We deliver meals and small goods by air from our own sites, and we build our own field equipment.
We need a vertical take-off fixed-wing delivery drone, with whatever it stands on while it waits, because vans are too slow on our valley roads.

1. Volume: 60 a year. Aim for 9,000 euros each in parts and labour, without batteries.
2. Load: 1.5 kg in our paper bag. Its body is 304 long, 138 wide and 128 mm high. A flat fin on top is 176 long, 22 high and 2 mm thick, with a slot in its middle 10 wide and 11 mm high, 7 mm below the fin's edge.
3. Trip: 15 km out and back at 90 km/h with four minutes of hover, and a quarter of the charge left on a cold day.
4. Delivery: from a hover 20 m up, without landing. The bag must be set down gently and let go with nobody's help. Down and up again takes two minutes at most.
5. If the load is caught or held, the aircraft must be able to get away.
6. Power: 44.4 V from the 22.2 V packs that our chargers take, and 2.3 kW in steady hover.
7. Take-off mass with the bag: 16 kg at most.
8. Size: 2.8 m wide and 1.8 m long when assembled, to fit our shelters. For the van, no piece over 1.6 m, taken apart with one hand tool.
9. It waits outdoors with its bag on, on flat ground. Staff hang the bag with every propeller dead. Empty, it must also land on open flat ground.
10. Weather: -10 to +40 °C, and rain.
11. The maker is a light-aircraft and equipment builder with machining, sheet work, welding, printing, plastics forming, composite lay-up, woodwork and electronics. It has regular suppliers of castings, mouldings, extrusions, springs and drives.

The designer's answer:

**Design decisions**

1. **What a trip costs in energy.** I design for 14.4 kg with the bag, or 141 N.
   - Cruise, at an assumed lift-to-drag ratio of 8 and 65% drive efficiency: 141 / 8 x 25 m/s / 0.65 = 680 W. For 20 minutes that is 226 Wh.
   - Hover: I allow 2.8 kW for four minutes, or 187 Wh.
   - Two 16 Ah packs in series hold 44.4 x 16 = 710 Wh. At 80% in the cold, 568 Wh, they keep 27%, with nothing yet counted for the electronics.
   - The other load cases are a 4 g gust, a 5 g landing and a caught line.

2. **Wings for distance, fixed rotors for hovering.** A plain multicopter of this weight would need 20 min x 2.8 kW = 930 Wh, more than the packs hold. Tilting rotors would save the 0.3 kg cruise motor, but put moving joints under all the lift. I use four fixed lift rotors on two booms and a pusher behind the pod. The wing has 0.59 m², so at 25 m/s it needs a lift coefficient of 0.62.

3. **Five propellers that miss each other.** Hover power falls as the discs grow, so the lift propellers are 406 mm. With the booms 810 mm apart, they pass the 330 mm pusher by over 50 mm. The pusher clears the ground under the feet by 108 mm.

4. **The bag hangs outside, and a stand lifts the aircraft.** Carried inside, the bag would need a much deeper pod below the wing's spars. Outside, it reaches 99 mm below the feet. Legs that cleared it would be over 305 mm high instead of 206 mm, and would fly on every trip. A pine stand stays on the ground instead. The legs do clear the empty hanger. At 143 mm they would end 27 mm above its tip, and the winch would have to lay it down before each landing. At 206 mm they reach 36 mm below it, 11 mm more than they give in a 5 g landing. They slope at 67°, which keeps the feet on a stand 384 mm wide.

5. **Formed skins on bought tubes.** Laminated shells would be lighter, but the price aim rules out hand lay-up for every skin. Skins are vacuum-formed ASA, 0.9 to 1.45 mm thick, and carbon tubes carry the wing's bending. At the wing joint, 4 g gives 4 x 41 N x 0.36 m = 59 N m. The 17.9 x 15 mm joiner (285 mm³) then sees 207 MPa. At the pod, 4 x (41 N x 0.71 m + 24 N x 0.18 m) = 134 N m gives the 22 x 18 mm spar (577 mm³) 232 MPa, or 258 MPa at 16 kg. Such tube usually takes over 500 MPa; the supplier must confirm it. ASA shrinks in the cold and carbon barely does, so each tube is bonded in one rib and slides in the others.

6. **Booms that come off by hand.** Each boom hangs from two posts, 161 mm apart, by M4 thumb screws. With the rear rotor alone at its 50 N peak, one post carries 50 x 511 / 161 = 159 N. The boom's beam is a folded aluminium channel, 30 x 22 x 1 mm, whose flat web takes the motor seats and post blocks. That rotor bends it with 17.5 N m / 236 mm³ = 74 MPa.

7. **A tail that ties the booms together.** Two panels lean inward at 47° to a bridge. Their two flaps give pitch and yaw. Two upright fins with rudders and a separate tailplane would need a third servo.

8. **Twenty metres of line in one layer.** One layer cannot bury a turn under another. On a 50 mm drum, 20 m of 0.8 mm line makes 125 turns, or 100 mm. With five dead turns that is 104 mm on a 108 mm drum. Gears of 36 and 45 teeth and a 1 mm lead screw move the line guide 0.8 mm a turn.

9. **Letting go only on the ground.** The bag hangs 4 mm beside the jaw's pivot, so its 15 N shuts the jaw with 60 N mm against about 18 N mm from the opening spring. On the ground the hanger sinks 5 mm, the bag clears the jaw's lip and the spring opens it. In the dock a rod blocks the jaw, and a pin holds the hanger, so the winch motor carries nothing in flight.

10. **Getting away from a caught line.** The brake slips at 1.08 N m / 25.4 mm = 42.5 N, or 53 N with the gearbox driven backward at an assumed 80% efficiency. Spare thrust is 200 - 141 = 59 N. The line is not knotted to the drum, so it runs right off.

11. **What each axis needs and has.**
    - Lift rotors: 35 N each in hover. By scaling from 50 N at 1.1 N m, that takes 0.77 N m; the motors are rated 0.9.
    - Pusher: 17.5 N in cruise, against an estimated 30 N at speed, still to be tested.
    - Ailerons: full air pressure at 90 km/h gives 383 Pa x 0.0189 m² x 21.5 mm = 0.16 N m; the flaps are shorter. The servos are rated 0.6.
    - Winch: 16 N x 25.4 mm = 0.41 N m, against 1 N m rated.
    - Dock pin: under load, friction on the hanger alone would take about 16 x 0.3 = 5 N, all that the solenoid has. The winch therefore lifts the hanger first.
    - Legs: at 16 kg, 5 x 39.2 N x 146 mm, on the 20.5 x 5 mm left beside a screw hole, gives up to 335 MPa, so they are 7075-T6. They give 196 N x 2.31 million mm³ (the squared distance to the foot, summed along half a leg) / (71,000 MPa x 260 mm⁴) = 25 mm.

12. **One cut for all propellers.** At full power the motors draw 4 x 27 + 41 = 149 A, behind a 150 A fuse and a solid-state main switch. A belly switch and a radio relay lie in that switch's enable loop. Servos and winch are fed ahead of it and stay live for loading. Leads cross into the booms on blind-mate plugs. The power board's autopilot, computer, servo, winch and light outlets all have different plugs.

**Bought in:** motors, propellers, speed controllers, packs, servos, avionics, the winch's gearmotor, bearings, carbon tubes, plugs and screws.

**Making, at 60 a year**

- Skins and hatches: vacuum-formed ASA, then routed. Moulds cost far less than injection tools of this size. They ask for a parting plane, draft and no undercuts.
- Ribs and bulkheads: laser-cut ASA and plywood. Most bulkheads locate by tabs and slots, and the plywood is varnished.
- Tail feet, bridge, wing tips, small fairings and servo covers: printed resin. Hanger, horns and sockets: printed ASA. Winch housing: printed PETG.
- Servo frames, thin metal plates and boom beams: laser-cut aluminium; the beams are then folded.
- Round fittings: turned aluminium. Gears, line guide and dock: acetal. Lead screw: brass.
- Legs: 7075 bar, 25 x 5 mm, bent soft and then hardened to T6, as bends this tight could crack it hard.
- Stand: sawn pine.

**Assembly and service**

1. Screw and glue the stand.
2. Slot the pod's frame together with its electronics, close both halves round it, and screw on the pusher and the legs.
3. Set the centre wing's ribs in its lower skin, slide in the spars and close it with the upper skin. Bond it into the pod and fit the posts.
4. Fit the winch from below.
5. Build the booms, screw them under the wing, then slide on the tail and lock it.
6. Slide the outer wings on their joiners and latch them.
7. Strap in the packs, close the hatches, fit the propellers and dock the hanger.

Packs and avionics each lie under a hatch with a tongue and one screw. The winch leaves on its belly plate.

**Check against the brief**

The changes asked for below aren't in the model yet, and hold up its release.

1. Cost: not costed; parts and labour must be priced before release. Formed skins, bought tubes and laser-cut frames serve it.
2. Load: met for 1.5 kg in this bag. The jaw's hook, 8 x 4 mm, enters the 11 x 10 mm slot and sees 60 N x 5 mm / 16.7 mm³ = 18 MPa at 4 g; the winch needs 0.41 of its 1 N m.
3. Trip: not shown yet. The 27% left by the sums above spares 13 Wh, or 32 W, for the electronics, whose draw must be added up; to be tested.
4. Delivery: 20 m of line at 0.49 m/s takes 41 s each way. Time: met, with 38 s of the two minutes left for release and docking. Reach: missed once the hover drifts, as only 0.10 m of line is left at 20 m. The line must be longer, by as much as drift tests show; each metre more takes 5 mm of drum. Gentle set-down, release on rough ground, and keeping hold of the bag in gusts on the way down, to be tested.
5. Getting away: 53 N against 59 N at 14.4 kg is too close to count as met. At 16 kg the new lift motors must give well over 157 + 53 = 210 N, or the brake must be weaker; slip force and thrust to be tested.
6. Power: 44.4 V met. Hover: missed by the sum 4 x 1200 W x (35/50)^1.5 = 2.8 kW, above 2.3 kW. At 16 kg, which the changes may reach, it is 4 x 1200 W x (39.2/50)^1.5 = 3.33 kW. The lift propellers must therefore grow to at least 406 x 3.33 / 2.3 = 588 mm, on slower motors, with the booms set wider and the rotors further from the wing. To be tested.
7. Mass: met in the model, 14.4 kg. The second lift motors bring it to 15.5 kg, which leaves 0.5 kg for all the other changes; to be weighed.
8. Size: met, 2.50 x 1.63 m of 2.8 x 1.8 m, so the nose can move 0.17 m at most. The longest piece is a boom, 1.44 m with its blades turned lengthwise. The larger propellers make it 1.44 + (0.588 - 0.406) / 2 = 1.53 m, which leaves 0.07 m for setting the rotors further from the wing. One 2.5 mm key undoes wings and tail.
9. Loading: met, as the belly switch takes the supply off all five motor controllers. Waiting: to be tested in wind, as the aircraft only rests on its stand. A 25 m/s wind can lift all 141 N, so the stand needs ground anchors, and leg hold-downs that keep the motors dead until released. Plain landing on open ground: met by the sum, as the feet reach 36 mm below the docked hanger and the legs give 25 mm at 5 g and 16 kg, shared by four feet; to be tested on grass. Landing on one leg or side must still be worked out, and may call for stiffer legs.
10. Weather: at -10 °C the centre wing's half shrinks 1.1 mm, and its spar has 1.5 mm of room. Rain, sun-heated skins and controller cooling are to be tested. Wet paper can tear at the bag's slot, so the bag needs a coating or a cover.

Weak spots to mend: four rotors cannot hold a hover if one fails, and there is no parachute. Each lift position needs a second motor, propeller and controller, 1.1 kg in all; trip and fuse then have to be worked out again, for up to 16 kg. Without the bag, the centre of gravity is estimated to lie right at the aft limit. The packs must move forward, as far as weighing and the hover balance show; only 4 mm are free ahead of them, so the front bulkhead and the nose must move too.

design.py (build123d, millimetres) builds the pieces and their assembly, and ends with product, the parts list, where each made piece names the folder of its shop programs. Part 1 of 5:

FILE: design.py
"""Lift-plus-cruise delivery drone with a belly winch, on its timber stand. x to port, y aft, z up."""

import math
from bisect import bisect
from functools import cache
from itertools import accumulate

from build123d import *


# Each pair of shells is bonded shut in a cradle, which also sets the ribs and formers between them
# ASA is bonded to itself with solvent cement, and to plywood and metal with an elastic sealant; all plywood is varnished but for its glue faces
POD_WALL, WING_WALL, BOOM_WALL, SURFACE_WALL, PRINT_WALL = 1.45, 1.05, 1.2, 0.9, 1.2
DRAFT, SEAM, BOND, RIB_BOND = 1.5, 0.09, 0.17, 0.2  # mould draft; half of the glue line between shells; glue lines under a shell

# Pod rows: y, half width, belly, crown, fullness above and below
POD = [(-545, 30, 543, 603, 2, 2), (-500, 45, 524, 630, 2.1, 2.4), (-450, 58, 514, 653, 2.2, 2.8), (-400, 66, 509, 668, 2.3, 3.2),
       (-320, 73, 506, 680, 2.4, 3.8), (-220, 75, 506, 685, 2.6, 4), (-100, 75, 506, 685, 2.9, 4), (0, 75, 506, 680, 3, 4),
       (150, 71, 506, 665, 3, 4), (220, 63, 512, 652, 2.7, 3.4), (300, 48, 527, 632, 2.4, 2.7), (380, 30, 548, 608, 2, 2)]
POD_NOSE, POD_TAIL, POD_STEP, NOSE_Z, PUSHER_Z = POD[0][0], POD[-1][0], 22, 573, 578
HATCH = [(-489, 658), (-471, 625), (-450, 622), (-172, 655), (-151, 664), (-143, 704)]  # side view
BAY_HATCH = [(156, 684), (166, 636), (184, 627), (270, 608), (286, 614), (294, 654)]
HATCH_CORNER, HATCH_GAP, SEAL_D = 14, 3.5, 5
LATCH_Y, BAY_LATCH_Y = -170, 182
CUP_D, CUP_FLANGE, CUP_DEEP, CUP_FLOOR = 16, 22, 7, 2
BELLY_Z, BELLY_FROM, BELLY_TO, TRIM_R = 511, -248, 152, 6  # the flat cut under legs and winch plate
VENTS, VENT_SIZE = [(335, 568), (335, 578), (335, 588)], (30, 4)
COWL, COWL_W, COWL_WALL, OUTLET = [(208, 512), (214, 508.5), (264, 511), (271, 526)], 40, 1.5, (9, 250, 10)  # side view; outlet: x, y, diameter
BREATHERS_Y, BREATHER_D, BLEND, BLEND_END, BLEND_EDGE = (-35, 31), 18, 12, 4, 1.2  # the wing root's blend: its legs, those at the trailing edge, its edges' thickness

# Frame inside the pod
PLY, THIN_PLY, WEB_PLY, SLOT_PLAY = 3, 2, 1.5, 0.2
SENSOR_Y, FRONT_Y, MAIN_Y, LEG_BULKHEAD_Y, REAR_Y, TAIL_Y = -495, -399, -193, 112, 150, 300  # front faces of the bulkheads
WEB_X, WEB_LOW, WEB_TAB_Z, TAB = 58, 574, 598, 20
RAIL_X, RAIL_W, RAIL_H, LEG_PLATE_T = 22, 14, 10, 5
RAIL_Z = BELLY_Z + LEG_PLATE_T
TRAY_T, TRAY_W, TRAY_SCREWS_Y, PAD_T = 2, 86, (-380, -212), 1.5
PACK_Z = RAIL_Z + RAIL_H + TRAY_T + PAD_T
PACK, PACK_Y, STRAP_Y, STRAP_W, STRAP_T = (76, 190, 59), -297, (-350, -264), 20, 1.5
PACK_PLUG, PACK_PLUG_X, PACK_PLUG_Y, PACK_POLES, PACK_FLANGE, PACK_SCREW_Y = (27, 13, 20), 17.5, -455, 14, (32, 3), 12  # QS8; flange: length, thickness
SHELF_Z, SILL_Z, MAIN_LEAD_D, LEAD_WAY_X, LEAD_WAY_Z = 566, 573, 6.5, 47.5, 541
FUSE_PANEL_X, FUSE_PANEL_T, FUSE_PANEL_H, FUSE_Z, FUSE_TAB_Z, UNIT_LUG_Z, UNIT_LUG_T = 57, 2, 48, 578, 572, 19, 3
FUSE, FUSE_Y, MAIN_SWITCH, MAIN_SWITCH_Y = (50, 30, 16), -330, (60, 30, 16), -255  # MIDI holder
FLOOR_Z, FLOOR_W, STACK_Y, STACK_HOLES = 536, 66, 228, (52, 88)
BOARD_SIZE, BOARD_T, SPACER_H, PILLAR_H, DAMPER_H, DECK_T = (76, 100), 1.6, 8, 45, 8, 1.5
SPREADER_Z, SPREADER_W, SPREADER_T, PUSHER_CONTROLLER_Y, PHASE_D, PHASE_HOLES = 558, 34, 2, 331, 7, [(14, 0), (0, 14), (-14, 0), (0, -14)]
MOUNT_D, MOUNT_BORE, MOUNT_L, MOUNT_FLOOR, MOUNT_HUB_BORE, MOUNT_HUB_L, MOUNT_HUB_BOLTS = 52, 48, 14, 3, 36, 8, 42
POWER_PLUGS = {"plus": (-11, -42), "minus": (11, -42), "avionics": (18, -28), "port front": (32, -28), "port rear": (32, -9), "starboard front": (-32, -28), "starboard rear": (-32, -9), "pusher": (0, 44),
               "autopilot": (-34, 12), "servos": (-33, 28), "winch": (34, 12), "lights": (15.5, 45), "computer": (-15.5, 45)}

# Nose fittings
CONE = [(30, 0), (26.5, 8), (21, 17), (13, 25.5), (4, 31)]  # radius, distance ahead of the pod
CONE_Y = POD_NOSE - 0.2  # the cone bears on its ring, clear of the shells' trimmed edge
CONE_SCREW_X, PITOT_D, PITOT_OUT, PITOT_DROOP = 19, 5, 81, 6
MAST_Y, MAST_D, MAST_TOP, MAST_RIB, PUCK_D, PUCK_H, LIGHT_OUT, LIGHT_Z = -530, 20, 650, 4, 54, 5, 24, 642
POT_Y, POT_D, POT_Z, BELLY_LEAD_X, BELLY_LEAD_Z = -418, 42, 483, 6, 503.5

# Wing: leading edge rows x, y; the trailing edge is straight
WING_Z, TRAILING, WING_UP, WING_DOWN, LAND = 638, 144, 0.075, 0.038, 0.6
ROOT_X, JOINT_X, JOINT_GAP, CAP_X, TIP_X = 76, 415, 0.5, 1236, 1250
CENTRE_EDGE = [(0, -155), (ROOT_X, -155), (JOINT_X, -133)]
OUTER_EDGE = [(JOINT_X, -133), (700, -93), (1000, -51), (1080, -32), (1150, -1), (1210, 43), (TIP_X, 90)]
OUTER_X = JOINT_X + JOINT_GAP
SPAR, REAR_SPAR = (-35, 4.8), (31, 3.9)  # y, z
SPAR_D, SLEEVE_D, JOINER_D, REAR_D, REAR_JOINER_D, JOINER_IN, REAR_JOINER_IN = 22, 20, 18, 10, 8, 250, 120
TIP_SPAR, TIP_SPAR_D, TIP_SPAR_BORE, TIP_SPAR_RIBS = (-10, 3.8), 16, 14, ("Sleeve rib", "Servo rib", "Aileron rib")
# The skins grow 0.09 a metre and kelvin and the carbon doesn't, so each tube is bonded in one rib only and slides in the others.
# The centre spars end short of the joint, and the outer ones stand past their last rib: room for 35 K of cold and 30 of warmth
SPAR_SLIP, SPAR_SHORT, SPAR_PAST = 0.2, 1, 3
STIFFENERS, STIFFENER_T, STIFFENER_BOND, LAP_Z = {"Front stiffener": -55, "Rear stiffener": 22.5}, 1, 0.28, 4  # front faces; where they are halved into the ribs
LEAD_Y, LEAD_Z, PLUG_SIZE, FEED_X = 82, 2.4, (14, 6), 46  # cable ways
TONGUE_Y, TONGUE_Z, TONGUE_W, TONGUE_T, WING_LATCH_X = -66, -3.5, 16, 4, 442
TIP_LIGHT = (1214, 100)

SURFACE_CHORD, SURFACE_R, HINGE_D, SHROUD, WEB_BACK, END_GAP = 43, 5, 4, 4.5, 8, 1
AILERON_X, AILERON_L, AILERON_Z, AILERON_DROOP, THROW = 680, 440, 1.5, 2, 25
HINGE_Y, AILERON_MIDDLE = TRAILING - SURFACE_CHORD, AILERON_X + AILERON_L / 2
BUSH_D, BUSH_L, BUSH_FLANGE, LUG_R, LUG_SLOT = 5.5, 4, (9.5, 0.75), 4.3, PLY + 2 * END_GAP  # the ailerons' bushes and middle hinge
SERVO, SERVO_AHEAD, SERVO_NOSE, SERVO_LUGS, LUG_T = (35, 30, 10), 46, 7, (-11, 27), 1.5  # lugs: y from the shaft
SERVO_ROOM, ARM_R, ARM_X, ARM_T, HORN_T, EYE_T, EYE_REACH = 22.5, 20, 19.2, 2.5, 4, 3, 11
BOOM_X, POST_W, POST_L, POST_R = 405, 12, 16, 2
POST_ROOM = POST_W + 2 * RIB_BOND
CENTRE_RIBS = {"Root rib": (WEB_X, PLY), "Middle rib": (235, THIN_PLY), "Post rib": (BOOM_X - POST_ROOM / 2 - PLY, PLY), "End rib": (BOOM_X + POST_ROOM / 2, 4)}  # x, thickness
OUTER_RIBS = {"Joint rib": (OUTER_X, PLY), "Sleeve rib": (545, THIN_PLY), "Servo rib": (AILERON_X - END_GAP - PLY, PLY),
              "Aileron rib": (AILERON_MIDDLE - THIN_PLY / 2, THIN_PLY), "Tip rib": (AILERON_X + AILERON_L + END_GAP, PLY)}
RIBS = {"Centre rib": (-PLY / 2, PLY), **CENTRE_RIBS, **OUTER_RIBS}
HALVED_RIBS, HINGE_RIBS = ("Centre rib", "Root rib", "Middle rib"), ("Servo rib", "Tip rib")

# Boom rows: y, half width, bottom, top, fullness
BOOM_Z, ROTOR_Y = 607, 415
BOOM = [(-502, 4, 603.5, 610.5, 2), (-498, 9.5, 599.5, 615, 2), (-488, 16, 596, 620.5, 2.1), (-465, 23.5, 593, 626, 2.6), (-415, 28, 592, 627.5, 3.4),
        (-360, 23.5, 593, 627, 3.3), (-300, 21, 593, 627, 3.3), (-210, 21, 593, 627, 3.3), (-170, 21, 593, 630, 3.3), (-142, 21, 593, 632, 3.3),
        (-112, 21, 593, 628.5, 3.3), (-60, 21, 593, 626.3, 3.4), (0, 21, 593, 627.3, 3.4), (100, 21, 593, 632.7, 3.4), (150, 21, 593, 634, 3.3),
        (230, 21, 593, 627, 3.3), (300, 21, 593, 627, 3.3), (360, 23.5, 593, 627, 3.3), (415, 28, 592, 627.5, 3.4), (470, 23, 593, 627, 3.3),
        (515, 20.5, 593, 626.5, 3.1), (545, 15.5, 594.3, 622, 2.4), (570, 12, 595, 619, 2)]
SPINE_Z, SPINE_W, SPINE_H, SPINE_T, SPINE_FROM, SPINE_TO = 622, 30, 22, 1, -440, 510
FORMERS_Y, FORMER_HORN, CONTROLLER_Y, LEADS_Y, LEAD_D = (-225, -30, 225), 12, 305, 372, 14  # horn: height above the parting
LID, LID_FRAME, LID_WAY, LID_SCREWS_Y, LIFT_CONTROLLER = (29, 116), (34, 126), (25, 98), (CONTROLLER_Y - 53.5, CONTROLLER_Y + 53.5), (22, 48, 9)
LID_SEAT, LID_T, LID_PLAY, LID_BOSS, LID_FINS, LID_FIN, CONTROLLER_SCREWS = 598.5, 1.5, 0.7, 5.5, 6, (1, 5), (-18, 18)  # fin: thickness, height
RIM_LAP, RIM_BOND, RIM_TOP, RIM_LEAD, RIM_RIB_Y, RIM_RIB_W = 14, 0.5, 1, 2, 36, 6  # a lid frame's rims: lap on the spine's flange, glue line, width at the top, lead-in, ribs
POST_BLOCK_H, POST_BLOCK_ROOF, POST_BLOCK_LEG = 14, 7, 3.5
BOOM_PLUG, BOOM_PLUG_Y, BOOM_PLUG_Z = (POST_W, 40), 1, 629.5
POSTS = {"Front post": (-96, 657.5), "Rear post": (65, 652)}  # y, top
POST_PINS, POST_PIN_Z, POST_PIN_HOLE = {"Front post": 5, "Rear post": -5}, 3, 3.1  # behind the post's middle, above the wing's parting
SEAT_D, SEAT_H, ACCESS_D, SOCKET_FROM = 38, 6.5, 6.5, 455
TUBE_D, TUBE_BORE, TUBE_TO, COLLAR_D, COLLAR_L, PLUG_IN, PLUG_OUT, PLUG_BORE, LOCK_Y = 20, 18, 742, 24, 30, 25, 45, 12, 796
PLUG_D, PLUG_WAY, TAIL_SOCKET_L, LOCK_SLEEVE = 19, 7, 14, (8, 4.3, 4)  # sleeve: outside, bore, length
LOCK_SEAT = PLUG_D / 2 + LOCK_SLEEVE[2]

# Motors: bell diameter, height, bolt circle, bolt, bearing (bore, outside, width), stator teeth
LIFT, PUSHER = (56, 23, 25, 3, (4, 9, 4), 24), (50, 40, 30, 4, (6, 15, 5), 12)
LIFT_PROP, PUSHER_PROP = (406, 137, 22, 7), (330, 305, 26, 12)  # diameter, pitch, hub diameter, hub height; the pusher's is sized to clear the ground under the feet
BOSS_H, PROP_SCREWS, PARKED = 3, 12, (83, 81, 83, 84)
BLADE = [(0.04, 0.075, 5), (0.12, 0.11, 4.2), (0.22, 0.17, 3.4), (0.34, 0.195, 2.8), (0.5, 0.18, 2.2), (0.66, 0.15, 1.8), (0.82, 0.11, 1.4), (0.93, 0.075, 1.1), (1, 0.025, 0.8)]  # radius, chord, thickness

# Tail: s runs up a panel from the tail tube
TAIL_ANGLE, BRIDGE_Z, ELBOW_R, TAIL_BACK, TAIL_THICK = 47, 927, 30, 964, 0.052
PANEL_FROM, PANEL_TO, TAIL_FOOT_EDGE, TAIL_TOP_EDGE, SPIGOT = 26, 414, 779, 797, 10
TAIL_HINGE, FLAP_L = TAIL_BACK - SURFACE_CHORD, PANEL_TO - PANEL_FROM - 2 * END_GAP
TAIL_SPAR_Y, TAIL_SERVO_S, TAIL_LEAD_Y, FOOT_END = TAIL_HINGE - HINGE_Y + REAR_SPAR[0], 142, 830, 974
COMPASS, COMPASS_Y, AERIAL, AERIAL_Y = (20, 24, 7), 838, (22, 44, 6), 878  # in the pod under the bridge, 1.3 m from the packs' leads
KNOB_X, KNOB_Y, KNOB_SEAT, KNOB_PLATE, AERIAL_POD = 12, 818, 8.6, (50, 20, 1.5), (40, 806, 926, 893)  # pod: width, front, back, bottom

# Legs
LEGS_Y, LEG_W, LEG_T, LEG_ANGLE, LEG_KNEE, LEG_BEND, FOOT_BEND, FOOT_L, LEG_SCREW_X = (-225, 131), 25, 5, 67, 72, 30, 26, 10, 34

# Winch
LINE_Y, LINE_D, LINE_LENGTH, DEAD_TURNS = -92, 0.8, 20000, 5
SPOOL_Y, SPOOL_Z, DRUM_D, DRUM_WALL, DRUM_L, FLANGE_D, FLANGE_T, SHOULDER = -89, 588, 50, 1, 108, 58, 2, 9
MODULE, SPOOL_TEETH, SCREW_TEETH, BACKLASH, GEAR_W, GEAR_HUB, GEAR_HUB_WALL, LEAD = 1, 36, 45, 0.15, 5, 7, 7.5, 1
GUIDE_X, GUIDE_L, ROD_X, ROD_Z, PLATE_T, PLATE_W, PLATE_SCREW_X, MOTOR_PLATE_Y, SLIP, K5, LEAD_IN = 11, 20, 13, 534, 6, 42, 14, 15, 0.02, 0.006, 0.4
GUIDE_Z = SPOOL_Z - math.sqrt((MODULE * (SPOOL_TEETH + SCREW_TEETH) / 2) ** 2 - GUIDE_X ** 2)
WINCH_FRONT, WINCH_BACK = (SPOOL_Y + way * (DRUM_L / 2 + FLANGE_T + SHOULDER) for way in (-1, 1))
GEAR_Y, FRONT_JOURNAL, REAR_JOURNAL = WINCH_BACK + PLATE_T + 1.5, 7.5, 26
COUPLER_Y, COUPLER_D, COUPLER_L, COUPLER_HUB, GEARMOTOR_SHAFT, GEARMOTOR_L, GEARMOTOR_BOLTS = -3.5, 15, 16, 5.5, 14, 88, 26
CHEEK_T, CHEEK_TOP, CHEEK_SCREWS_Z = 1.5, 546, (526, 541)
BELLY_T, BELLY_PLATE, BELLY_SCREWS = 2, (-209, 115), [(x, y) for y in (-201, 105) for x in (-33, 33)]
WINCH_BOARD, WINCH_BOARD_HOLES, BOARD_GAP = (52, 522, 600), [(-7, 528), (7, 528), (-14, 574), (14, 574)], 6
WINCH_PLUGS = {"supply": (21, -22), "motor": (21, -34), "solenoid": (21, -53), "brake": (21, -4), "signals": (-21, -26), "dock": (-21, -46)}
HOUSING_X, HOUSING_Y, HOUSING_TOP, HOUSING_RIDGE, HOUSING_POSTS = 35.5, (-156, 12), 624, 8, [(x, y) for y in (-135, 2) for x in (-32, 32)]
KEEPER, KEEPER_Z = (12, DRUM_L - 4, 9), 584
DOCK_TOP, DOCK_SCREW_X, PIN_Z, PIN_STROKE, SOLENOID_Y, DOCK_SENSOR_Z, DOCK_SENSOR_L = 532, 15.5, 517.5, 3, (-71, -47), 522, 22
EYE_Z, EYE_D, EYE_L, EYE_GRIP = 531, 6, 3.5, 0.1  # the ceramic eye
SHEAVE_D, SHEAVE_W, SHEAVE_ROOT, SHEAVE_HUB, SHEAVE_PITCH, DOCK_SHEAVES, GUIDE_SHEAVES = 12, 4, 10, 5, 12.3, 9, 22  # V623; the last two: how far up the line from the eye
LINE_LEAN = math.degrees(math.asin((DRUM_D + LINE_D) / 2 / (SPOOL_Z - EYE_Z)))
SWITCH_AT, WHIP_AT, BELLY_LEAD_AT = (26, 84), (26, 40), (29, -72)

# Hanger and parcel. The feet reach 36 below the hanger, and the legs give 25 at 5 g: the empty aircraft lands on open ground with the hanger docked
HANGER_D, HANGER_TOP, HANGER_BARREL, HANGER_LOW, BEAD_Z, BEAD_H, BUFFER_T = 42, 484, 398, 341, 413, 4, 3
SPIKE_D, SPIKE_IN, SPIKE_TOP, SPIKE_POINT, SPIKE_EYE, SPIKE_NECK = 11.6, 24, 527, 2.4, 2, (3.5, 2.9, 2.4)  # neck: radius, below and above the dock pin
KNOT_Z, KNOT_D, KEY_Z, KEY_D, KEY_L, KEY_PLAY, CAM_FROM, CAM_RISE = 510.5, 4, 503.5, 4, 18, 0.3, 490, 10
JAW_X, JAW_Z, JAW_T, JAW_PLAY, JAW_SWING, JAW_STOP_R, JAW_STOP = -4, 375, 4, 0.8, 26, 13, 70  # the stop: degrees from straight down
JAW_DROP, JAW_FINGER, JAW_LIP, JAW_SHOULDER, JAW_TAIL, JAW_TAIL_R, JAW_ROOM, JAW_REACH = 26, 5, 3, 1.5, 9, 4, 12, 19  # from the pivot
JAW_SPRING_D, JAW_SPRING_WIRE, JAW_SPRING_L, JAW_SPRING_FREE, JAW_SPRING_COILS = 5, 0.4, 22, 34, 14
LOCK_ROD_X, LOCK_ROD_D, LOCK_ROD_HEAD, LOCK_ROD_PLAY = 12, 3, (5, 1.5), 0.5
BAG = [(206, 104, 244), (244, 138, 304), (286, 104, 280), (334, 14, 184)]  # z, width, length
FIN_TOP, FIN_L, FIN_SLOT, FIN_LIFT = 356, 176, 10, 5  # on landing the hanger sinks by FIN_LIFT, and the fin's slot clears the jaw's lip

# Stand
STAND_X, STAND_FRONT, STAND_BACK, STAND_TOP, TIMBER_W, TIMBER_T, SILL_T, LIP_T = 192, -264, 170, 305, 42, 36, 24, 16

UP, DOWN, AFT, FORE, PORT = (0, 0, 1), (0, 0, -1), (0, 1, 0), (0, -1, 0), (1, 0, 0)
FOOTED = (Align.CENTER, Align.CENTER, Align.MIN)
CORNERED = (Align.MIN, Align.MIN, Align.MIN)
SIDES = (1, -1)  # port, starboard
sin, cos, tan = (lambda a, f=f: f(math.radians(a)) for f in (math.sin, math.cos, math.tan))


# ---------------------------------------------------------------- features and places

def facing(at, way, x=None):
    return Location(Plane(origin=at, x_dir=x, z_dir=way))


def across(y, thickness):
    """The place of a flat piece that stands across the aircraft, its front face at y."""
    return facing((0, y + thickness, 0), FORE, PORT)


def along(x, thickness, side=1):
    """The place of a flat piece that stands along the aircraft, its inner face at x."""
    return facing((x if side > 0 else -x - thickness, 0, 0), PORT, AFT)


def boss(at, way, d, length, mode=Mode.ADD):
    with Locations(facing(at, way)):
        Cylinder(d / 2, length, align=FOOTED, mode=mode)


def bore(at, way, d, length):
    boss(at, way, d, length, Mode.SUBTRACT)


def sink(at, way, d):
    """A 90 degree countersink."""
    with Locations(facing(at, way)):
        Cone(d / 2, 0, d / 2, align=FOOTED, mode=Mode.SUBTRACT)


def block(low, high, mode=Mode.ADD):
    with Locations(tuple(map(min, low, high))):
        Box(*(abs(b - a) for a, b in zip(low, high)), align=CORNERED, mode=mode)


def holes(spots, d):
    with Locations(*spots):
        Circle(d / 2, mode=Mode.SUBTRACT)


def window(x0, y0, x1, y1, r=0, mode=Mode.SUBTRACT):
    with Locations(((x0 + x1) / 2, (y0 + y1) / 2)):
        RectangleRounded(abs(x1 - x0), abs(y1 - y0), r, mode=mode) if r else Rectangle(abs(x1 - x0), abs(y1 - y0), mode=mode)


def pad(x0, y0, x1, y1, r=0):
    window(x0, y0, x1, y1, r, Mode.ADD)


def outline(points):
    return Face(Wire.make_polygon([Vector(p) for p in points]))


def turned(profile):
    """Revolves (radius, z) corners about z."""
    revolve(outline([(r, 0, z) for r, z in profile]), Axis.Z)


def bolt_circle(d):
    return [(d / 2 * cos(a), d / 2 * sin(a)) for a in (45, 135, 225, 315)]


def grid(size, y=0):
    return [(i * size[0] / 2, y + j * size[1] / 2) for j in (-1, 1) for i in (-1, 1)]


def handed(shape, side):
    return shape if side > 0 else shape.mirror(Plane.YZ)


# ---------------------------------------------------------------- lofted forms

def row_at(rows, s):
    """The row at s, on curves that pass through the given rows and never overshoot them."""
    k = min(max(bisect([r[0] for r in rows], s) - 1, 0), len(rows) - 2)
    rate = lambda j, i: (rows[j + 1][i] - rows[j][i]) / (rows[j + 1][0] - rows[j][0])

    def slope(j, i):
        if j in (0, len(rows) - 1):
            return rate(min(j, len(rows) - 2), i)
        p, q = rate(j - 1, i), rate(j, i)
        return 2 * p * q / (p + q) if p * q > 0 else 0

    a, b = rows[k], rows[k + 1]
    h = b[0] - a[0]
    t = (s - a[0]) / h
    return [(1 + 2 * t) * (1 - t) ** 2 * a[i] + t * (1 - t) ** 2 * h * slope(k, i) + t * t * (3 - 2 * t) * b[i] + t * t * (t - 1) * h * slope(k + 1, i) for i in range(1, len(a))]


def inset(rows, y, wall):
    """The row at y, wall under the outside."""
    half, low, high, *full = row_at(rows, y)
    lean = [wall * math.hypot(1, b - a) for a, b in zip(row_at(rows, y - 0.5), row_at(rows, y + 0.5))]
    return half - lean[0], low + lean[1], high - lean[2], *(n + (n - 2) * wall / (0.6 * half) for n in full)


def crossing(f, a, b):
    """Where f changes from false at a to true at b."""
    for _ in range(40):
        a, b = (a, (a + b) / 2) if f((a + b) / 2) else ((a + b) / 2, b)
    return b


def evenly(points, count):
    run = [0, *accumulate(math.dist(a, b) for a, b in zip(points, points[1:]))]
    spots = [(bisect(run, s := run[-1] * k / count) - 1, s) for k in range(1, count)]
    return [points[0], *(tuple(a + (b - a) * (s - run[i]) / (run[i + 1] - run[i]) for a, b in zip(points[i], points[i + 1])) for i, s in spots), points[-1]]


def arch(start, end, height, first, second, count=24):
    """Points (across, up) of a half section, with draft at both feet."""
    points = []
    for k in range(401):
        t = 180 * k / 400 - 90
        power = 2 / (second if t > 0 else first)
        up = (height - SEAM) * cos(t) ** power if 0 < k < 400 else 0
        points.append(((start + end) / 2 + math.copysign(abs(sin(t)) ** power, t) * ((end - start) / 2 - up * tan(DRAFT)), SEAM + up))
    return evenly(points, count)


def curve(points):
    return Edge.make_spline([Vector(p) for p in points], parameters=list(range(len(points))))


def half_section(points, past=None):
    """A curve closed along the parting, or carried on past it with draft."""
    a, b = Vector(points[0]), Vector(points[-1])
    flare = (b - a).normalized() * Vector(past).length * tan(DRAFT) if past else None
    corners = [b, b + past + flare, a + past - flare, a] if past else [b, a]
    return Wire([curve(points), *(Edge.make_line(p, q) for p, q in zip(corners, corners[1:]))])


def whole_section(one, other):
    """Two curves that run the same way, joined at both ends."""
    ends = [Edge.make_line(a, b) for a, b in ((one[-1], other[-1]), (other[0], one[0])) if math.dist(a, b) > 1e-6]
    return Wire([curve(one), *ends, curve(other[::-1])])


def stations(start, end, step):
    """Places for a loft's sections, closer together at both ends."""
    count, ends = max(round((end - start) / step) - 1, 1), (0, step / 16, step / 5)
    return [*(start + e for e in ends), *(start + step / 2 + (end - start - step) * k / count for k in range(count + 1)), *(end - e for e in ends[::-1])]


def pod_points(y, wall=0):
    half, low, high, above, below = inset(POD, y, wall)
    return [(x, y, z) for z, x in arch(low, high, half, below, above)]


def pod_reach(y, z, wall=0):
    """The pod's half width at a place of its side view."""
    half, low, high, above, below = inset(POD, y, wall)
    rise = z - (low + high) / 2
    n = above if rise > 0 else below
    return SEAM + crossing(lambda x: (x / (half - SEAM)) ** n + (abs(rise) / ((high - low) / 2 - x * tan(DRAFT))) ** n > 1, 0, half)


def pod_crown(y, wall=0):
    return inset(POD, y, wall)[2]


def crown_place(y):
    """On the pod's crown, z square to the skin."""
    return facing((0, y, pod_crown(y)), (0, pod_crown(y - 0.5) - pod_crown(y + 0.5), 1), PORT)


@cache
def pod_shell():
    return Solid.make_loft([whole_section(pod_points(y), pod_points(y, POD_WALL)) for y in stations(POD_NOSE, POD_TAIL, POD_STEP)])


def pod_section(y, wall=0):
    port = [(x - SEAM, y, z) for x, y, z in pod_points(y, wall)]
    return whole_section(port, [(-x, y, z) for x, y, z in port])


@cache
def pod_length(start, end, wall=0):
    return Solid.make_loft([pod_section(y, wall) for y in stations(start, end, 20)])


def pod_face(y, thickness, gap=0.08):
    """What a bulkhead at y may fill, as x and z."""
    port = [(x - SEAM, z) for x, _, z in pod_points(y if y < 0 else y + thickness, POD_WALL + gap - SEAM)]
    return Face(whole_section(port, [(-x, z) for x, z in port]))


def boom_points(y, side, wall=0):
    half, low, high, full = inset(BOOM, y, wall)
    return [(x, y, side * z) for x, z in arch(-half, half, high - BOOM_Z if side > 0 else BOOM_Z - low, full, full, 16)]


@cache
def boom_half(side, wall=0, past=0, beyond=0):
    """The upper (1) or lower (-1) half of a boom's fairing, its parting at z = 0."""
    start = BOOM[0][0] + wall
    nose = list(accumulate([start, 1, 1.5, 2, 2.5, 3, 4, 4, 5, 6, 7]))
    return Solid.make_loft([half_section(boom_points(y, side, wall), past and (0, 0, -side * past)) for y in nose + stations(nose[-1], BOOM[-1][0] + beyond, 12)[3:]])


def foil(front, back, height, wall=0, floor=0, sweep=0):
    """Points (y, z) of one side of a four-digit aerofoil, wall under its outside, down to floor at both ends."""
    chord, high = back - front, abs(height) * (back - front)

    def point(v):
        z = 10 * high * (0.2969 * v - 0.126 * v ** 2 - 0.3516 * v ** 4 + 0.2843 * v ** 6 - 0.1036 * v ** 8) + LAND * v ** 2
        dz = 10 * high * (0.2969 - 0.252 * v - 1.4064 * v ** 3 + 1.7058 * v ** 5 - 0.8288 * v ** 7) + 2 * LAND * v
        slant = math.atan2(dz, 2 * v * chord)
        deep = wall * math.hypot(1, sweep * (1 - v * v) * math.sin(slant))
        return front + v * v * chord + deep * math.sin(slant), z - deep * math.cos(slant)

    first, last = (crossing(lambda v: point(v)[1] >= floor and point(v + 0.001)[0] > point(v)[0], end, 0.5) for end in (0, 1))
    points = [point(first + (last - first) * k / 18) for k in range(19)]
    return [(y, math.copysign(max(z, floor) + SEAM, height)) for y, z in [(points[0][0], floor), *points[1:]]]


def wing_foil(x, side, wall=0, floor=0):
    x = abs(x)
    if x <= JOINT_X:
        (a, first), (b, last) = CENTRE_EDGE[1:]
        front, sweep = first + (last - first) * max(x - a, 0) / (b - a), 0
    else:
        front = row_at(OUTER_EDGE, x)[0]
        sweep = row_at(OUTER_EDGE, x + 1)[0] - front
    return foil(front, TRAILING, WING_UP if side > 0 else -WING_DOWN, wall, floor, sweep)


def tail_foil(s, side, wall=0, floor=0):
    share = (s - PANEL_FROM) / (PANEL_TO - PANEL_FROM)
    return foil(TAIL_FOOT_EDGE + share * (TAIL_TOP_EDGE - TAIL_FOOT_EDGE), TAIL_BACK, side * TAIL_THICK, wall, floor)


def height_at(points, y):
    """The height of a curve of points (y, z) at y."""
    return row_at(points, y)[0]


def foil_section(form, at, wall=0, floor=0, x=None):
    """Both sides of wing_foil or tail_foil at a station, in the plane x, or flat as y and z."""
    upper, lower = (form(at, side, wall, floor) for side in SIDES)
    if not floor:
        upper[0] = lower[0] = (upper[0][0], 0)
    return whole_section(*([p if x is None else (x, *p) for p in points] for points in (upper, lower)))


def centre_foil(x, side, wall=0):
    return wing_foil(min(abs(x), JOINT_X), side, wall)


SKINS = {"centre": (centre_foil, (-JOINT_X, -ROOT_X, ROOT_X, JOINT_X)), "outer": (wing_foil, stations(OUTER_X, CAP_X, 26)), "panel": (tail_foil, (PANEL_FROM + SEAM, PANEL_TO - SEAM))}


def skin(kind, side):
    """The upper (1) or lower (-1) skin of a wing or panel, its parting at z = 0."""
    form, places = SKINS[kind]

    def section(x):
        outer, inner = ([(x, *p) for p in form(x, side, wall)] for wall in (0, WING_WALL))
        heel = (x, outer[-1][1], side * SEAM)
        return Wire([curve(outer), Edge.make_line(outer[-1], heel), Edge.make_line(heel, inner[-1]), curve(inner[::-1]), Edge.make_line(inner[0], outer[0])])

    return Solid.make_loft([section(x) for x in places], kind != "outer")


def panel_place(side):
    """A tail panel's frame: z points outward, and the panel runs toward -side x."""
    return Location((side * BOOM_X, 0, BOOM_Z), (0, side * TAIL_ANGLE, 0))


SURFACE_SLOPE = math.degrees(math.asin((SURFACE_R - SURFACE_WALL) / (SURFACE_CHORD - SURFACE_WALL)))


def surface_face(wall=0):
    """A control surface's section about its hinge: a round nose and two flat flanks."""
    with BuildSketch() as sketch:
        with BuildLine():
            r, end, tip = SURFACE_R - wall, SURFACE_CHORD - SURFACE_WALL, SURFACE_WALL - wall
            lean = (sin(SURFACE_SLOPE), cos(SURFACE_SLOPE))
            ThreePointArc((r * lean[0], r * lean[1]), (-r, 0), (r * lean[0], -r * lean[1]))
            if tip > 0:
                ThreePointArc((end + tip * lean[0], tip * lean[1]), (end + tip, 0), (end + tip * lean[0], -tip * lean[1]))
            for side in SIDES:
                Line((r * lean[0], side * r * lean[1]), (end + tip * lean[0], side * tip * lean[1]) if tip > 0 else (r / lean[0], 0))
        make_face()
    return sketch.face()


# ---------------------------------------------------------------- pod

def hatch_face(corners, gap=0):
    """A hatch's side view, gap inside the cut in the pod."""
    with BuildSketch() as sketch:
        with BuildLine():
            FilletPolyline(*corners, radius=HATCH_CORNER)
            Polyline(corners[-1], (corners[-1][0], 720), (corners[0][0], 720), corners[0])
        make_face()
        if gap:
            offset(amount=-gap, kind=Kind.INTERSECTION)
    return sketch.face()


def wing_slot():
    with BuildSketch() as sketch:
        add(Face(foil_section(wing_foil, 0, -BOND)).moved(Location((0, WING_Z))))
        with Locations((TRAILING - 7, WING_Z)):
            SlotOverall(18, 3.4)  # room for the cutter at the trailing edge
    return sketch.face()


def belly_cut():
    with BuildSketch() as sketch:
        pad(BELLY_FROM, BELLY_Z - 20, BELLY_TO, BELLY_Z + 0.1, TRIM_R + 0.5)
    return sketch.face()


def belly_edge():
    """The ends of a slot, TRIM_R wide, that squares the opening's edge over the winch plate."""
    return [Vector(pod_reach(y, BELLY_Z) - 2 - TRIM_R / 2, y) for y in BELLY_PLATE]


def vent_faces():
    with BuildSketch() as sketch:
        with Locations(*VENTS):
            SlotOverall(*VENT_SIZE)
    return sketch.faces()


def pod_holes(side):
    """Mouth, direction and diameter of the air outlet under the cowl, and in the port half of the holes under mast and breathers."""
    x, y, d = OUTLET
    tops = [crown_place(y) * Location((5, 0, 0)) for y in (MAST_Y, *BREATHERS_Y)] if side > 0 else []
    return [(Vector(x, y, row_at(POD, y)[1]), Vector(UP), d), *((top.position, -Plane(top).z_dir, 5) for top in tops)]


def make_pod_half(side):
    with BuildPart() as part:
        add(pod_shell())
        for face in (hatch_face(HATCH), hatch_face(BAY_HATCH), wing_slot(), belly_cut(), *vent_faces()):
            extrude(Plane.YZ.offset(-1) * face, 90, PORT, mode=Mode.SUBTRACT)
        with BuildSketch(Plane.XY.offset(BELLY_Z)):
            start, end = belly_edge()
            SlotCenterPoint((start + end) / 2, end, TRIM_R)
        extrude(amount=3, mode=Mode.SUBTRACT)
        for at, way, d in pod_holes(side):
            bore(at - 2 * way, way, d, 7)
    return handed(part.part, side)


def make_root_blend(side, hand):
    """Rounds the corner between the pod and the wing's upper (1) or lower (-1) skin, and is bonded to both along its whole length."""
    foot, pod = curve([(0, y, WING_Z + z) for y, z in wing_foil(0, side)]), pod_shell().faces().sort_by(SortBy.AREA)[-1]

    def on_pod(p):
        spot, normal = pod.find_intersection_points(Axis(p, PORT))[0]
        return spot + Vector(BOND / abs(normal.X), 0, 0)

    def section(share):
        p, ahead = foot @ share, foot % share if share else Vector(0, 0, side)
        out, leg = side * Vector(PORT).cross(ahead), min(BLEND, BLEND_END + (TRAILING - p.Y) / 8)
        back = [on_pod(p + out * (BOND + leg * k / 3)) for k in range(4)]
        heel = back[0]
        away, toe = (back[-1] - heel).cross(ahead).normalized(), heel + Vector(leg, 0, 0)
        away *= math.copysign(BLEND_EDGE, away.X)
        hollow = Edge.make_bezier(back[-1] + away, heel + (away + out * BLEND_EDGE) * 2.3, toe + out * BLEND_EDGE)
        return Wire([curve(back), Edge.make_line(back[-1], hollow @ 0), hollow, Edge.make_line(hollow @ 1, toe), Edge.make_line(toe, heel)])

    with BuildPart() as part:
        add(Solid.make_loft([section((k / 64) ** 2) for k in range(65)]))
    return handed(part.part, hand)


def make_outlet_cowl():
    """Open to the rear, it draws the warm air from under the power board."""
    start, (front, low), (back, high), (end, top) = COWL
    with BuildPart() as part:
        with BuildSketch(Plane.YZ):
            add(outline([*COWL, (start[0], top)]))
        extrude(amount=COWL_W / 2, both=True)
        with BuildSketch(Plane.YZ):
            floor = [(y, low + COWL_WALL + (high - low) * (y - front) / (back - front)) for y in (front + 16, end)]
            add(outline([*floor, *((y, top) for y, _ in floor[::-1])]))
        extrude(amount=COWL_W / 2 - COWL_WALL, both=True, mode=Mode.SUBTRACT)
        add(pod_length(start[0] - 8, end + 8, -0.12), mode=Mode.SUBTRACT)
    return part.part


def hatch_span(corners):
    return corners[0][0] - 4, corners[-1][0] + 4


def make_hatch(corners, latch):
    start, end = hatch_span(corners)
    with BuildPart() as part:
        add(pod_length(start, end))
        add(pod_length(start - 1, end + 1, POD_WALL), mode=Mode.SUBTRACT)
        extrude(Plane.YZ.offset(-90) * hatch_face(corners, HATCH_GAP), 180, PORT, mode=Mode.INTERSECT)
        seat = Plane(crown_place(latch))
        bore(seat.origin + seat.z_dir, -seat.z_dir, CUP_D + 0.25, 5)
    return part.part


def make_seal(corners):
    """Sponge cord on the pod's edge, which the hatch squeezes; its ends butt at the crown."""
    line = hatch_face(corners, SEAL_D / 2 - 0.15).outer_wire()
    edge = [p for p in (line.position_at(k / 4000) for k in range(4000)) if p.Y < pod_crown(p.X, POD_WALL / 2)]
    port = evenly([(pod_reach(p.X, p.Y, POD_WALL / 2), p.X, p.Y) for p in sorted(edge, key=lambda p: p.X)], 56)
    side = [Vector(p) for p in (*port[1:-1], (0, *port[-1][1:]))]
    line = [Vector(0.1, *port[0][1:]), *side, *(Vector(-p.X, p.Y, p.Z) for p in side[-2::-1]), Vector(-0.1, *port[0][1:])]
    ways = [Vector(PORT), *((b - a).normalized() for a, b in zip(line, line[2:])), Vector(PORT)]
    with BuildPart() as part:
        add(Solid.make_loft([Wire.make_circle(SEAL_D / 2, Plane(origin=p, x_dir=way.cross(Vector(p.X, 0, p.Z - PUSHER_Z)), z_dir=way)) for p, way in zip(line, ways)]))
    return part.part


def tongue_z(bulkhead):
    """The top of the slot that a hatch's tongue enters."""
    return round(pod_crown(bulkhead + PLY / 2) - 8)


KEELS = {"battery": (LATCH_Y - 30, HATCH[0][0] + 22, SENSOR_Y), "avionics": (BAY_LATCH_Y + 14, BAY_HATCH[-1][0] - 12, TAIL_Y)}  # ends, bulkhead


def make_keel(which):
    """Stiffens a hatch along its crown, and runs on as its tongue."""
    start, end, bulkhead = KEELS[which]
    way, top = math.copysign(1, end - start), tongue_z(bulkhead) - 0.1
    crown = [(y, pod_crown(y, POD_WALL + BOND - 0.05)) for y in (start + (end - start) * k / 12 for k in range(13))]
    under, tip = [(y, z - 10) for y, z in crown[:-1]], bulkhead + PLY / 2 + 5 * way
    with BuildPart() as part:
        with BuildSketch():
            with BuildLine():
                Spline(*crown)
                Polyline(crown[-1], (end, top), (tip - 2 * way, top), (tip, top - 2), (tip, top - 6), (end - 4 * way, top - 6), under[-1])
                Spline(*under)
                Line(under[0], crown[0])
            make_face()
        extrude(amount=PLY)
    return part.part


def make_latch_cup():
    with BuildPart() as part:
        turned([(2.25, -CUP_DEEP), (CUP_D / 2 - 0.5, -CUP_DEEP), (CUP_D / 2, 0.5 - CUP_DEEP), (CUP_D / 2, 0), (CUP_FLANGE / 2, 0), (CUP_FLANGE / 2, 0.5),
                (CUP_FLANGE / 2 - 0.5, 1), (5.5, 1), (5.5, CUP_FLOOR - CUP_DEEP), (2.25, CUP_FLOOR - CUP_DEEP)])
    return part.part


def cup_place(y):
    return crown_place(y) * Location((0, 0, 0.1))


def make_latch_block(latch, bulkhead):
    """Bonded to the back of a bulkhead, under a hatch's cup."""
    with BuildPart() as part:
        block((-10, -45, -CUP_DEEP - 14), (10, 8, -CUP_DEEP))
        split(bisect_by=Plane(cup_place(latch).inverse() * facing((0, bulkhead + PLY, 0), AFT)))
        bore((0, 0, -CUP_DEEP), DOWN, 5, 14)
    return part.part


def make_nose_ring():
    with BuildPart() as part:
        with BuildSketch():
            add(pod_face(POD_NOSE, PLY, 0.05))
            holes([(0, NOSE_Z)], 24)
            holes([(x * CONE_SCREW_X, NOSE_Z) for x in SIDES], 3.4)
        extrude(amount=PLY)
    return part.part


def tongue_slot(bulkhead):
    window(-PLY / 2 - 0.3, tongue_z(bulkhead) - 8, PLY / 2 + 0.3, tongue_z(bulkhead))


def make_sensor_bulkhead():
    with BuildPart() as part:
        with BuildSketch():
            add(pod_face(SENSOR_Y, PLY))
            window(-30, SILL_Z, 30, 596, 6)
            level_slot(SHELF_Z, PLY)
            tongue_slot(SENSOR_Y)
        extrude(amount=PLY)
    return part.part


def rail_notches():
    for side in SIDES:
        window(side * RAIL_X - (RAIL_W + SLOT_PLAY) / 2, RAIL_Z - 20, side * RAIL_X + (RAIL_W + SLOT_PLAY) / 2, RAIL_Z + RAIL_H)


def web_slots():
    for side in SIDES:
        window(side * (WEB_X - SLOT_PLAY / 2), WEB_TAB_Z - (TAB + SLOT_PLAY) / 2, side * (WEB_X + PLY + SLOT_PLAY / 2), WEB_TAB_Z + (TAB + SLOT_PLAY) / 2)


def level_slot(z, thickness):
    window(-(TAB + SLOT_PLAY) / 2, z - SLOT_PLAY / 2, (TAB + SLOT_PLAY) / 2, z + thickness + SLOT_PLAY / 2)


def fuse_panel_slot():
    window(FUSE_PANEL_X - SLOT_PLAY / 2, FUSE_TAB_Z - (TAB + SLOT_PLAY) / 2, FUSE_PANEL_X + FUSE_PANEL_T + SLOT_PLAY / 2, FUSE_TAB_Z + (TAB + SLOT_PLAY) / 2)


def make_front_bulkhead():
    with BuildPart() as part:
        with BuildSketch():
            add(pod_face(FRONT_Y, PLY))
            window(-90, 620, 90, 700)
            window(-50, SILL_Z, 50, 700, 6)
            window(-32, 540, 32, SHELF_Z - 6, 6)
            with Locations(*[(side * LEAD_WAY_X, LEAD_WAY_Z + 1) for side in SIDES]):
                RectangleRounded(16, 12, 5, mode=Mode.SUBTRACT)
            level_slot(SHELF_Z, PLY)
            fuse_panel_slot()
            rail_notches()
        extrude(amount=PLY)
    return part.part


PACK_SCREWS = [(x * PACK_PLUG_X, PACK_PLUG_Y + y * PACK_SCREW_Y) for x in SIDES for y in SIDES]
UNIT_SCREWS = [(y, FUSE_Z + way * UNIT_LUG_Z) for y in (FUSE_Y, MAIN_SWITCH_Y) for way in SIDES]


def make_plug_shelf():
    """Carries the packs' sockets, which face up under the battery hatch."""
    with BuildPart() as part:
        with BuildSketch():
            edge = [(46, FRONT_Y), (36, SENSOR_Y + PLY)]
            add(outline(edge + [(-x, y) for x, y in edge[::-1]]))
            pad(-TAB / 2, SENSOR_Y, TAB / 2, FRONT_Y + PLY)
            window(-26, FRONT_Y - 32, 26, FRONT_Y - 10, 6)
            with Locations(*[(side * PACK_PLUG_X, PACK_PLUG_Y) for side in SIDES]):
                RectangleRounded(PACK_PLUG[0] + 2 * SLOT_PLAY, PACK_PLUG[1] + 2 * SLOT_PLAY, 2, mode=Mode.SUBTRACT)
            holes(PACK_SCREWS, 3.4)
        extrude(amount=PLY)
    return part.part


def make_fuse_panel():
    """Carries the fuses and the main switch beside the packs, and cools the switch."""
    with BuildPart() as part:
        with BuildSketch():
            pad(FRONT_Y + PLY, FUSE_Z - FUSE_PANEL_H / 2, MAIN_Y, FUSE_Z + FUSE_PANEL_H / 2)
            pad(FRONT_Y, FUSE_TAB_Z - TAB / 2, MAIN_Y + PLY, FUSE_TAB_Z + TAB / 2)
            for start, end in ((FRONT_Y + 10, FUSE_Y - 8), (FUSE_Y + 8, MAIN_SWITCH_Y - MAIN_SWITCH[0] / 2)):
                window(start, FUSE_Z - 15, end, FUSE_Z + 15, 5)
            holes(UNIT_SCREWS, 2.2)
        extrude(amount=FUSE_PANEL_T)
    return part.part


def make_main_bulkhead():
    with BuildPart() as part:
        with BuildSketch():
            add(pod_face(MAIN_Y, PLY))
            window(-90, 646, 90, 700)
            pad(-14, 640, 14, 678, 3)
            window(-90, 490, 90, RAIL_Z)
            pad(-TAB / 2, BELLY_Z + 0.5, TAB / 2, RAIL_Z + 1)
            window(-52, 538, 52, 632, 16)
            fuse_panel_slot()
            rail_notches()
            web_slots()
        extrude(amount=PLY)
    return part.part


def make_leg_bulkhead():
    """Bears on the rear leg's plate ahead of the leg, as the rear bulkhead does behind it."""
    with BuildPart() as part:
        with BuildSketch():
            add(pod_face(LEG_BULKHEAD_Y, PLY))
            window(-90, 490, 90, RAIL_Z)
            window(-90, WEB_TAB_Z, 90, 700)
            window(-WEB_X - PLY - SLOT_PLAY / 2, WEB_LOW, WEB_X + PLY + SLOT_PLAY / 2, 700)
            window(-52, 534, 52, 700, 16)
        extrude(amount=PLY)
    return part.part


def make_rear_bulkhead():
    with BuildPart() as part:
        with BuildSketch():
            add(pod_face(REAR_Y, PLY))
            window(-90, 490, 90, RAIL_Z)
            pad(-TAB / 2, BELLY_Z + 0.5, TAB / 2, RAIL_Z + 1)
            window(-52, 548, 52, 628, 16)
            web_slots()
            level_slot(FLOOR_Z, PLY)
        extrude(amount=PLY)
    return part.part

def make_tail_bulkhead():
    with BuildPart() as part:
        with BuildSketch():
            add(pod_face(TAIL_Y, PLY))
            window(-32, 564, 32, 606, 10)
            level_slot(FLOOR_Z, PLY)
            level_slot(SPREADER_Z, SPREADER_T)
            tongue_slot(TAIL_Y)
        extrude(amount=PLY)
    return part.part


def make_firewall():
    with BuildPart() as part:
        with BuildSketch():
            add(pod_face(POD_TAIL - PLY, PLY))
            holes([(0, PUSHER_Z)], 12)  # cooling air
            holes([(x, PUSHER_Z + z) for x, z in bolt_circle(MOUNT_HUB_BOLTS)], 3.4)
            holes([(x, PUSHER_Z + z) for x, z in PHASE_HOLES[:3]], PHASE_D)
            level_slot(SPREADER_Z, SPREADER_T)
        extrude(amount=PLY)
    return part.part


MOUNT_WAYS = [Vector(x, y).normalized() for x, y in PHASE_HOLES]


def make_mount_hub():
    """Screwed to the firewall for good."""
    r = MOUNT_BORE / 2 - 0.05
    with BuildPart() as part:
        turned([(MOUNT_HUB_BORE / 2, 0), (r - 0.3, 0), (r, 0.3), (r, MOUNT_HUB_L - 0.5), (r - 0.5, MOUNT_HUB_L), (MOUNT_HUB_BORE / 2, MOUNT_HUB_L)])
        for x, y in bolt_circle(MOUNT_HUB_BOLTS):
            bore((x, y, 0), UP, 3, MOUNT_HUB_L)
        for way in MOUNT_WAYS:
            bore((0, 0, MOUNT_HUB_L / 2), way, 3, r)
    return part.part


def make_pusher_mount():
    """The motor is screwed to its floor on the bench."""
    r, inner, floor = MOUNT_D / 2, MOUNT_BORE / 2, MOUNT_L - MOUNT_FLOOR
    with BuildPart() as part:
        turned([(inner + 0.5, 0), (r, 0), (r, MOUNT_L - 1), (r - 1, MOUNT_L), (6, MOUNT_L), (6, floor), (inner, floor), (inner, 0.5)])
        for spots, d in ((bolt_circle(PUSHER[2]), 4.5), (PHASE_HOLES, PHASE_D)):
            for x, y in spots:
                bore((x, y, floor), UP, d, MOUNT_FLOOR)
        for way in MOUNT_WAYS:
            bore((0, 0, MOUNT_HUB_L / 2), way, 3.4, r)
    return part.part


def make_side_web():
    """Carries the wing's underside, and guides the cables past the winch."""
    under = [(y, WING_Z + z) for y, z in wing_foil(0, -1, -BOND)[3:]]
    start = MAIN_Y + PLY
    with BuildPart() as part:
        with BuildSketch():
            with BuildLine():
                Spline(*under)
                Polyline(under[-1], (REAR_Y, under[-1][1]), (REAR_Y, WEB_LOW), (start, WEB_LOW), (start, under[0][1]), under[0])
            make_face()
            pad(MAIN_Y, WEB_TAB_Z - TAB / 2, REAR_Y + PLY, WEB_TAB_Z + TAB / 2)
            with Locations(((start + REAR_Y) / 2, WEB_TAB_Z + 2)), GridLocations(54, 0, 6, 1):
                RectangleRounded(44, 32, 8, mode=Mode.SUBTRACT)
        extrude(amount=PLY)
    return part.part


def leg_plate_taps(leg):
    """x, y and thread of the holes for the leg and the winch plate."""
    return [(x * LEG_SCREW_X, leg, 4) for x in SIDES] + [(x, y, 3) for x, y in BELLY_SCREWS if y * leg > 0]


LEG_PLATES = {"front": (LEGS_Y[0], BELLY_FROM - 2, MAIN_Y + 9, MAIN_Y), "rear": (LEGS_Y[1], 97, REAR_Y + 9, REAR_Y)}  # leg, ends, bulkhead


def make_leg_plate(which):
    leg, start, end, bulkhead = LEG_PLATES[which]
    edge = [(pod_reach(y, BELLY_Z, POD_WALL + 0.3), y) for y in (start, end)]
    with BuildPart() as part:
        with BuildSketch():
            add(outline(edge + [(-x, y) for x, y in edge[::-1]]))
            window(-(TAB + SLOT_PLAY) / 2, bulkhead - 0.3, (TAB + SLOT_PLAY) / 2, bulkhead + PLY + 0.3)
            window(-18, leg - 10, 18, leg + 10, 5)
            if which == "rear":
                window(-17, start - 10, 17, MOTOR_PLATE_Y + PLATE_T + GEARMOTOR_L + 1.5, 3)  # the winch's motor passes here
            for x, y, d in leg_plate_taps(leg):
                holes([(x, y)], d)
        extrude(amount=LEG_PLATE_T)
    return part.part


def make_battery_rail():
    with BuildPart() as part:
        block((-RAIL_W / 2, FRONT_Y, 0), (RAIL_W / 2, MAIN_Y + PLY, RAIL_H))
        for y in TRAY_SCREWS_Y:
            bore((0, y, RAIL_H), DOWN, 1.6, RAIL_H)
    return part.part


TRAY_SCREWS = [(x * RAIL_X, y) for y in TRAY_SCREWS_Y for x in SIDES]


def make_battery_tray():
    with BuildPart() as part:
        with BuildSketch():
            pad(-TRAY_W / 2, FRONT_Y + PLY + 1, TRAY_W / 2, MAIN_Y - 1, 6)
            with Locations(*[(x * (PACK[0] + STRAP_T) / 2, y) for x in SIDES for y in STRAP_Y]):
                SlotOverall(STRAP_W + 5, 3, rotation=90, mode=Mode.SUBTRACT)
            with Locations((0, PACK_Y)), GridLocations(0, 60, 1, 3):
                RectangleRounded(24, 48, 8, mode=Mode.SUBTRACT)
            holes(TRAY_SCREWS, 2.7)
        extrude(amount=TRAY_T)
        for x, y in TRAY_SCREWS:
            sink((x, y, TRAY_T), DOWN, 5)
    return part.part


def make_battery_pad():
    """Keeps the lower pack clear of the tray's screws, and from slipping."""
    with BuildPart() as part:
        with BuildSketch():
            RectangleRounded(PACK[0] - 4, PACK[1], 6)
            holes([(x, y - PACK_Y) for x, y in TRAY_SCREWS], 7)
        extrude(amount=PAD_T)
    return part.part


def make_bay_floor():
    with BuildPart() as part:
        with BuildSketch():
            edge = [(FLOOR_W / 2, REAR_Y + PLY), (FLOOR_W / 2, TAIL_Y - 24), (TAB / 2 + 6, TAIL_Y)]
            add(outline(edge + [(-x, y) for x, y in edge[::-1]]))
            pad(-TAB / 2, REAR_Y, TAB / 2, TAIL_Y + PLY)
            window(-16, STACK_Y - 50, 16, STACK_Y + 44, 10)
            holes(grid(STACK_HOLES, STACK_Y), 3.4)
        extrude(amount=PLY)
    return part.part


def make_heat_spreader():
    with BuildPart() as part:
        with BuildSketch():
            pad(-SPREADER_W / 2, TAIL_Y + PLY, SPREADER_W / 2, POD_TAIL - PLY)
            pad(-TAB / 2, TAIL_Y, TAB / 2, POD_TAIL - 0.5)
        extrude(amount=SPREADER_T)
    return part.part


def make_power_board():
    with BuildPart() as part:
        with BuildSketch():
            RectangleRounded(*BOARD_SIZE, 3)
            holes(grid(STACK_HOLES), 3.2)
        extrude(amount=BOARD_T)
    return part.part


def make_avionics_tray():
    with BuildPart() as part:
        with BuildSketch():
            RectangleRounded(BOARD_SIZE[0] - 10, BOARD_SIZE[1], 5)
            holes(grid(STACK_HOLES), 3.4)
        extrude(amount=DECK_T)
    return part.part


def pitot_place():
    """In the cone's frame, whose z points forward and y up."""
    return Location((0, -3, CONE[-1][1]), (PITOT_DROOP, 0, 0))


def make_nose_cone():
    with BuildPart() as part:
        with BuildSketch(Plane.XZ):
            with BuildLine():
                Spline(*CONE, (0, CONE[-1][1] + 0.8))
                Polyline((0, CONE[-1][1] + 0.8), (0, 18), (12, 5), (12, 0), CONE[0])
            make_face()
        revolve()
        seat = Plane(pitot_place())
        bore(seat.origin + 5 * seat.z_dir, -seat.z_dir, PITOT_D + 0.2, 28)
        for side in SIDES:
            bore((side * CONE_SCREW_X, 0, 0), UP, 2.4, 8.5)
    return part.part


def make_mast():
    with BuildPart() as part:
        with Locations((0, MAST_Y, 0)):
            with Locations((0, 0, 598)):
                Cylinder(MAST_D / 2, MAST_TOP - 598, align=FOOTED)
            with Locations((0, 0, MAST_TOP - 1.5)):
                Cylinder(PUCK_D / 2, 1.5, align=FOOTED)
        boss((0, MAST_Y, LIGHT_Z), AFT, 11, LIGHT_OUT)
        block((-MAST_RIB / 2, MAST_Y, 600), (MAST_RIB / 2, MAST_Y + LIGHT_OUT - 1, MAST_TOP - 1))
        bore((0, MAST_Y, LIGHT_Z), AFT, 5.1, LIGHT_OUT)
        bore((0, MAST_Y, MAST_TOP), DOWN, MAST_D - 4, 60)
        add(pod_length(MAST_Y - 20, MAST_Y + 30, -0.1), mode=Mode.SUBTRACT)
    return part.part


POT_SCREWS, POT_FLOOR = [(x * 15.5, POT_Y) for x in SIDES], 4


def make_sensor_pot():
    with BuildPart() as part:
        boss((0, POT_Y, POT_Z), UP, POT_D, 34)
        fillet(part.edges().sort_by(Axis.Z)[0], 1.5)
        bore((0, POT_Y, POT_Z), UP, POT_D - 4, POT_FLOOR + 2)
        bore((0, POT_Y, POT_Z), UP, 25, 34)
        bore((BELLY_LEAD_X, POT_Y, BELLY_LEAD_Z), AFT, 4, POT_D / 2)
        for x, y in POT_SCREWS:
            bore((x, y, POT_Z), UP, 1.9, 16)
        add(pod_length(POT_Y - 26, POT_Y + 26, -0.12), mode=Mode.SUBTRACT)
    return part.part


def leg_corners():
    """The middle line of half a leg, from the top of the arch."""
    drop = BELLY_Z - STAND_TOP - LEG_T
    foot = LEG_KNEE + drop / tan(LEG_ANGLE)
    return [(LEG_KNEE, 0), (foot, -drop), (foot + FOOT_BEND * tan(LEG_ANGLE / 2) + FOOT_L, -drop)]


def make_leg():
    half = leg_corners()
    with BuildPart() as part:
        with BuildLine(Plane.XZ) as path:
            FilletPolyline(*((-x, z) for x, z in half[::-1]), *half, radius=[FOOT_BEND, LEG_BEND, LEG_BEND, FOOT_BEND])
        with BuildSketch(Plane(origin=(-half[-1][0], 0, half[-1][1]), x_dir=AFT, z_dir=PORT)):
            Rectangle(LEG_W, LEG_T)
        sweep(path=path.line)
        for side in SIDES:
            bore((side * LEG_SCREW_X, 0, -LEG_T), UP, 4.5, 2 * LEG_T)
    return part.part


# ---------------------------------------------------------------- wings

def boom_plug_way(x, play):
    with Locations((x, BOOM_PLUG_Y)):
        RectangleRounded(*(size + 2 * play for size in BOOM_PLUG), 4)


def centre_cuts(side):
    """Holes that the posts are sealed into; in the lower skin also holes for the cables"""
    with BuildSketch() as sketch:
        with Locations(*[(x * BOOM_X, y) for x in SIDES for y, _ in POSTS.values()]):
            RectangleRounded(POST_W + 2 * BOND, POST_L + 2 * BOND, POST_R + BOND)
        for x in SIDES if side < 0 else ():
            boom_plug_way(x * BOOM_X, 0.1)
            pad(x * (FEED_X - 12), -19, x * (FEED_X + 10), 21, 6)
            pad(x * (FEED_X - 12), LEAD_Y - 6, x * (FEED_X + 10), LEAD_Y + 6, 4)
    return sketch.faces()


def make_centre_skin(side):
    with BuildPart() as part:
        add(skin("centre", side))
        extrude(centre_cuts(side), 40, both=True, mode=Mode.SUBTRACT)
    return part.part


def servo_window(at, shaft, hinge):
    """The opening for a servo's cover, and beside it the slot for its arm."""
    y = hinge - SERVO_AHEAD
    with BuildSketch() as sketch:
        pad(at - 18.5, y - 16.5, at + 18.5, y + 32.5, 2.5)
        pad(at, y - 12.5, at + shaft * 28, y + 12.5, 2.5)
    return sketch.face()


AILERON_SERVO_X = AILERON_X - END_GAP + SERVO_ROOM


def outer_cuts(side):
    with BuildSketch() as sketch:
        pad(AILERON_X - END_GAP - 0.7, HINGE_Y - SHROUD, AILERON_X + AILERON_L + END_GAP + 0.7, TRAILING + 8, 1.6)
        if side < 0:
            add(servo_window(AILERON_SERVO_X, 1, HINGE_Y))
            with Locations((WING_LATCH_X, TONGUE_Y)):
                Circle(CUP_D / 2 + 0.1)
    return sketch.faces()
